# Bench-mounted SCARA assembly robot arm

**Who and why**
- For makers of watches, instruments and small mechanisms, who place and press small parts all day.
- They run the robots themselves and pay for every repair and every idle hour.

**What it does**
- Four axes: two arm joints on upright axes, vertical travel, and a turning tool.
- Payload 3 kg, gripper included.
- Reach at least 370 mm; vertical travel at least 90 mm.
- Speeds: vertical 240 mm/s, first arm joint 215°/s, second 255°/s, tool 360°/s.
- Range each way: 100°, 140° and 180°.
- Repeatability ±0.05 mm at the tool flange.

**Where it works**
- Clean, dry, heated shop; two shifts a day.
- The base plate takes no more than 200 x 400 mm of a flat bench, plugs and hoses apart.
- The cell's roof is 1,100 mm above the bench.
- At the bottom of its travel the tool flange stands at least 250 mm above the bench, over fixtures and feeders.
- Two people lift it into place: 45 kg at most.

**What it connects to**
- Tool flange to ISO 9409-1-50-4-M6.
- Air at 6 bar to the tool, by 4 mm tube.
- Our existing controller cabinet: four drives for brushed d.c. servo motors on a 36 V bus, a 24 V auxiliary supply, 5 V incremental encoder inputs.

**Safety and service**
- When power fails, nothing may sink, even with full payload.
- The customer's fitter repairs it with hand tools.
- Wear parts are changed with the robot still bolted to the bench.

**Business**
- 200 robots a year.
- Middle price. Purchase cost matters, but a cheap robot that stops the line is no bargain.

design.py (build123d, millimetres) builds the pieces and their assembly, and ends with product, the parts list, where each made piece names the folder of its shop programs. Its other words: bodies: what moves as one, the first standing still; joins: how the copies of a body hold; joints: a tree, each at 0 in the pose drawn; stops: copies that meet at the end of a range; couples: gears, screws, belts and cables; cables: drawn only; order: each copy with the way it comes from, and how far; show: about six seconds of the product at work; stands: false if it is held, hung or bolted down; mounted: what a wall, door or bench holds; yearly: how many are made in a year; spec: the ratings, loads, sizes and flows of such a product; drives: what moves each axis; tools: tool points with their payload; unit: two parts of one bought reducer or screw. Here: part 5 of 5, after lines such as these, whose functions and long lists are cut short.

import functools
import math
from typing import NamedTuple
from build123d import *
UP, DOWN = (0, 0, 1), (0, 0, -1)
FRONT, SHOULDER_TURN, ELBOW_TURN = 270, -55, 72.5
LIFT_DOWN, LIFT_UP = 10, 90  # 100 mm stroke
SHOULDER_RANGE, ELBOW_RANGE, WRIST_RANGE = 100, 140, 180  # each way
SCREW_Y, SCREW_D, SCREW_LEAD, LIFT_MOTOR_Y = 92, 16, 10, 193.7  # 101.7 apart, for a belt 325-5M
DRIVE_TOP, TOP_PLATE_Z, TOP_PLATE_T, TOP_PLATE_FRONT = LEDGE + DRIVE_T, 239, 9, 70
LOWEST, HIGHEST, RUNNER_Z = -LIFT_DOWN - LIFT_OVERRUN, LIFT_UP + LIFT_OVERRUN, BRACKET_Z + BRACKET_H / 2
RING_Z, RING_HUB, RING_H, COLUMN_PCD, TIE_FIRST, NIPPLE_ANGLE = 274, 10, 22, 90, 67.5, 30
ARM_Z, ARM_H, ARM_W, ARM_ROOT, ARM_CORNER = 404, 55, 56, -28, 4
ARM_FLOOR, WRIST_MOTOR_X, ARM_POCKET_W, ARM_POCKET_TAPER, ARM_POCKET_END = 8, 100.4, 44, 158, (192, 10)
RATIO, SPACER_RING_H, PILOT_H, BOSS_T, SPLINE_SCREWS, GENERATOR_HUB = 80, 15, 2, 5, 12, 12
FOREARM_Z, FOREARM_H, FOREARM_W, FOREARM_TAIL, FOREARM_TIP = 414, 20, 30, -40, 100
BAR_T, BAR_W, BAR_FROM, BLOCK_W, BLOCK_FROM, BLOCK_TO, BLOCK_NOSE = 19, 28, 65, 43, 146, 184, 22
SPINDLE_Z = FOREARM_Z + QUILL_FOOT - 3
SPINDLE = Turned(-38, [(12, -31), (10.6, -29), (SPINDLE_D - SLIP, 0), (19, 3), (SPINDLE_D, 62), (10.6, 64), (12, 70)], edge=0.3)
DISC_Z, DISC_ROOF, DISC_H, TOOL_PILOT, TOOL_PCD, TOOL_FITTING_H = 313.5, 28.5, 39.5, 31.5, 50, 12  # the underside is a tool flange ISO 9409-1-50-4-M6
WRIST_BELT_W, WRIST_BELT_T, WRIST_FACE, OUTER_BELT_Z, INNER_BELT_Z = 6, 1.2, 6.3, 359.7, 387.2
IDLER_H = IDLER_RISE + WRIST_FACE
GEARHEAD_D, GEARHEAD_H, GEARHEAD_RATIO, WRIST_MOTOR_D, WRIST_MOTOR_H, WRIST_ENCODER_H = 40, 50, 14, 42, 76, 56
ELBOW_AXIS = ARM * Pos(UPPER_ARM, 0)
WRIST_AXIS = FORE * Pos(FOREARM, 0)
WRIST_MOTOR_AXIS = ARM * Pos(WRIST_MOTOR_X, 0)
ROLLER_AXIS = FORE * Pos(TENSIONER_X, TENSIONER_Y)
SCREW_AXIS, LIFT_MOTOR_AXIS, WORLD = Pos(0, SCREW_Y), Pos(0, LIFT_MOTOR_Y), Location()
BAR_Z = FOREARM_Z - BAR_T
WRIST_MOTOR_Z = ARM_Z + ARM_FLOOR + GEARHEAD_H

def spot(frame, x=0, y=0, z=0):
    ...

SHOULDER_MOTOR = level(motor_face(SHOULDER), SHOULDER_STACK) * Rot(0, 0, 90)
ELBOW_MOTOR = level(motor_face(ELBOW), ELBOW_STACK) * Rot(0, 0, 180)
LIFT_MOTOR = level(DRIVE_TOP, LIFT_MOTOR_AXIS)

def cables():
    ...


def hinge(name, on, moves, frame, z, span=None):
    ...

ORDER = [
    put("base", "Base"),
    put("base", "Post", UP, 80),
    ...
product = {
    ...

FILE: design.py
    "joints": [
        {"name": "lift", "type": "slide", "on": "base", "moves": "carriage", "at": [0, 0, RING_Z - 80], "axis": list(UP), "range": [LOWEST, HIGHEST]},
        hinge("shoulder", "carriage", "upper arm", WORLD, ARM_Z + ARM_H / 2, [-SHOULDER_RANGE - SHOULDER_TURN, SHOULDER_RANGE - SHOULDER_TURN]),
        hinge("elbow", "upper arm", "forearm", ELBOW_AXIS, FOREARM_Z + FOREARM_H / 2, [-ELBOW_RANGE - ELBOW_TURN, ELBOW_RANGE - ELBOW_TURN]),
        hinge("wrist", "forearm", "spindle", WRIST_AXIS, BAR_Z + BAR_T / 2, [-WRIST_RANGE, WRIST_RANGE]),
        hinge("ball screw", "base", "ball screw", SCREW_AXIS, DRIVE_TOP + 5),
        hinge("lift rotor", "base", "lift rotor", LIFT_MOTOR, 8),
        hinge("shoulder rotor", "carriage", "shoulder rotor", SHOULDER_MOTOR, 8),
        hinge("elbow rotor", "upper arm", "elbow rotor", ELBOW_MOTOR, 8),
        hinge("idler", "forearm", "idler", ELBOW_AXIS, OUTER_BELT_Z + IDLER_H / 2),
        hinge("wrist gear", "upper arm", "wrist gear", WRIST_MOTOR_AXIS, ARM_Z + ARM_FLOOR + 6),
        hinge("wrist rotor", "upper arm", "wrist rotor", WRIST_MOTOR_AXIS, WRIST_MOTOR_Z + 3),
        hinge("roller", "forearm", "roller", ROLLER_AXIS, OUTER_BELT_Z + WRIST_FACE / 2),
    ],
    "stops": [
        {"joint": "lift", "at": LOWEST, "between": ["Nut bracket-1", "Lower buffer-1"]},
        {"joint": "lift", "at": HIGHEST, "between": ["Nut bracket-1", "Upper buffer-1"]},
    ],
    "couples": [
        {"follows": "ball screw", "drive": "lift", "ratio": -360 / SCREW_LEAD, "between": ["Ball screw-1", "Ball nut-1"], "unit": True},
        {"follows": "lift rotor", "drive": "ball screw", "between": ["Lift pinion-1", "Screw pulley-1"], "belt": "Lift belt-1"},
        {"follows": "shoulder rotor", "drive": "shoulder", "ratio": -RATIO, "between": ["Shoulder wave generator-1", "Shoulder flexspline-1"], "unit": True},
        {"follows": "elbow rotor", "drive": "elbow", "ratio": -RATIO, "between": ["Elbow wave generator-1", "Elbow flexspline-1"], "unit": True},
        {"follows": "idler", "drive": "wrist", "between": ["Idler pulley-1", "Wrist pulley-1"], "belt": "Outer wrist belt-1"},
        {"follows": "wrist gear", "drive": "idler", "between": ["Wrist pinion-1", "Idler pulley-1"], "belt": "Inner wrist belt-1"},
        {"follows": "wrist rotor", "drive": "wrist gear", "ratio": GEARHEAD_RATIO, "between": ["Wrist rotor-1", "Wrist gearbox output-1"], "unit": True},
    ],
    # Rated: motor torque x ratio x efficiency (0.7 a cup set, 0.85 screw and belt); the wrist's driver stops at the motor's rated current, 2.2 N m at the joint, and allows half of that continuously, for the 3GT belts
    "drives": [
        {"joint": "lift", "by": ["Lift motor case-1", "Lift rotor-1"], "rated": 370, "peak": 1100, "speed": 240, "brake": True},
        {"joint": "shoulder", "by": ["Shoulder motor case-1", "Shoulder rotor-1"], "rated": 19.6, "peak": 60, "speed": 215},
        {"joint": "elbow", "by": ["Elbow motor case-1", "Elbow rotor-1"], "rated": 14, "peak": 35, "speed": 255},
        {"joint": "wrist", "by": ["Wrist motor-1", "Wrist rotor-1"], "rated": 1.1, "peak": 2.2, "speed": 360, "with": "elbow"},
    ],
    "tools": [{"on": "Tool disc-1", "at": spot(WRIST_AXIS, z=DISC_Z), "payload_kg": 3}],
    # The controller stands in its own cabinet. Its stop button drops the motor bus and the brake's 24 V.
    # Rails, each fused in the cabinet: motor bus 36 V, 40 A peak, from its four drivers, 24 V 0.4 A for the brake, and earth, at the power socket;
    # 24 V 0.1 A for the sensors and 5 V 0.3 A for the encoders at the signal socket.
    # Lift motor (13 A peak): driver 1. Lift brake (0.35 A): brake output. Lift encoder: counter 1. Lift home and both overtravel sensors: inputs 1 to 3. All straight from the sockets.
    # Shoulder motor (13 A peak): driver 2, black hose. Shoulder encoder: counter 2, grey hose. Shoulder home sensor: input 4, board J3.
    # Elbow motor (10 A peak): driver 3, black hose and conduit. Elbow encoder: counter 3, grey hose and conduit. Elbow home sensor: input 5, board J2.
    # Wrist motor (1.7 A peak): driver 4, black hose and conduit. Wrist encoder: counter 4, grey hose and conduit. Wrist home sensor: input 6, board J4.
    # The board's J1 takes the sensor trunk from the grey hose. Earth: rear panel, motor plate, shoulder bracket, upper arm.
    # Each motor, brake, encoder and sensor has a short tail with a keyed in-line plug; a lead runs to the unit itself
    "cables": cables(),
    "order": ORDER,
    "show": [
        {"move": {"lift": -LIFT_DOWN}, "seconds": 0.6},
        {"move": {"lift": 70}, "seconds": 0.7},
        {"move": {"shoulder": 110, "elbow": -145, "wrist": 150}, "seconds": 1.5},
        {"move": {"lift": -5}, "seconds": 0.7},
        {"move": {"wrist": -60}, "seconds": 0.6},
        {"move": {"lift": 60}, "seconds": 0.6},
        {"move": {"shoulder": 0, "elbow": 0, "wrist": 0, "lift": 0}, "seconds": 1.5},
    ],
    "stands": False,
    "mounted": ["Base-1"],
    "spec": {
        "grams": 34700,
        "volts": 36,
        "flows": [{"of": "air", "bar": 6, "in": spot(WRIST_AXIS, z=SPINDLE_Z + SPINDLE.outside[-1][1] + 3), "out": spot(WRIST_AXIS, z=SPINDLE_Z + SPINDLE.start - TOOL_FITTING_H + 2), "bore": 2.4}],
        "mates": [["Tool disc-1", f"PCD {TOOL_PCD}"]],
    },
}
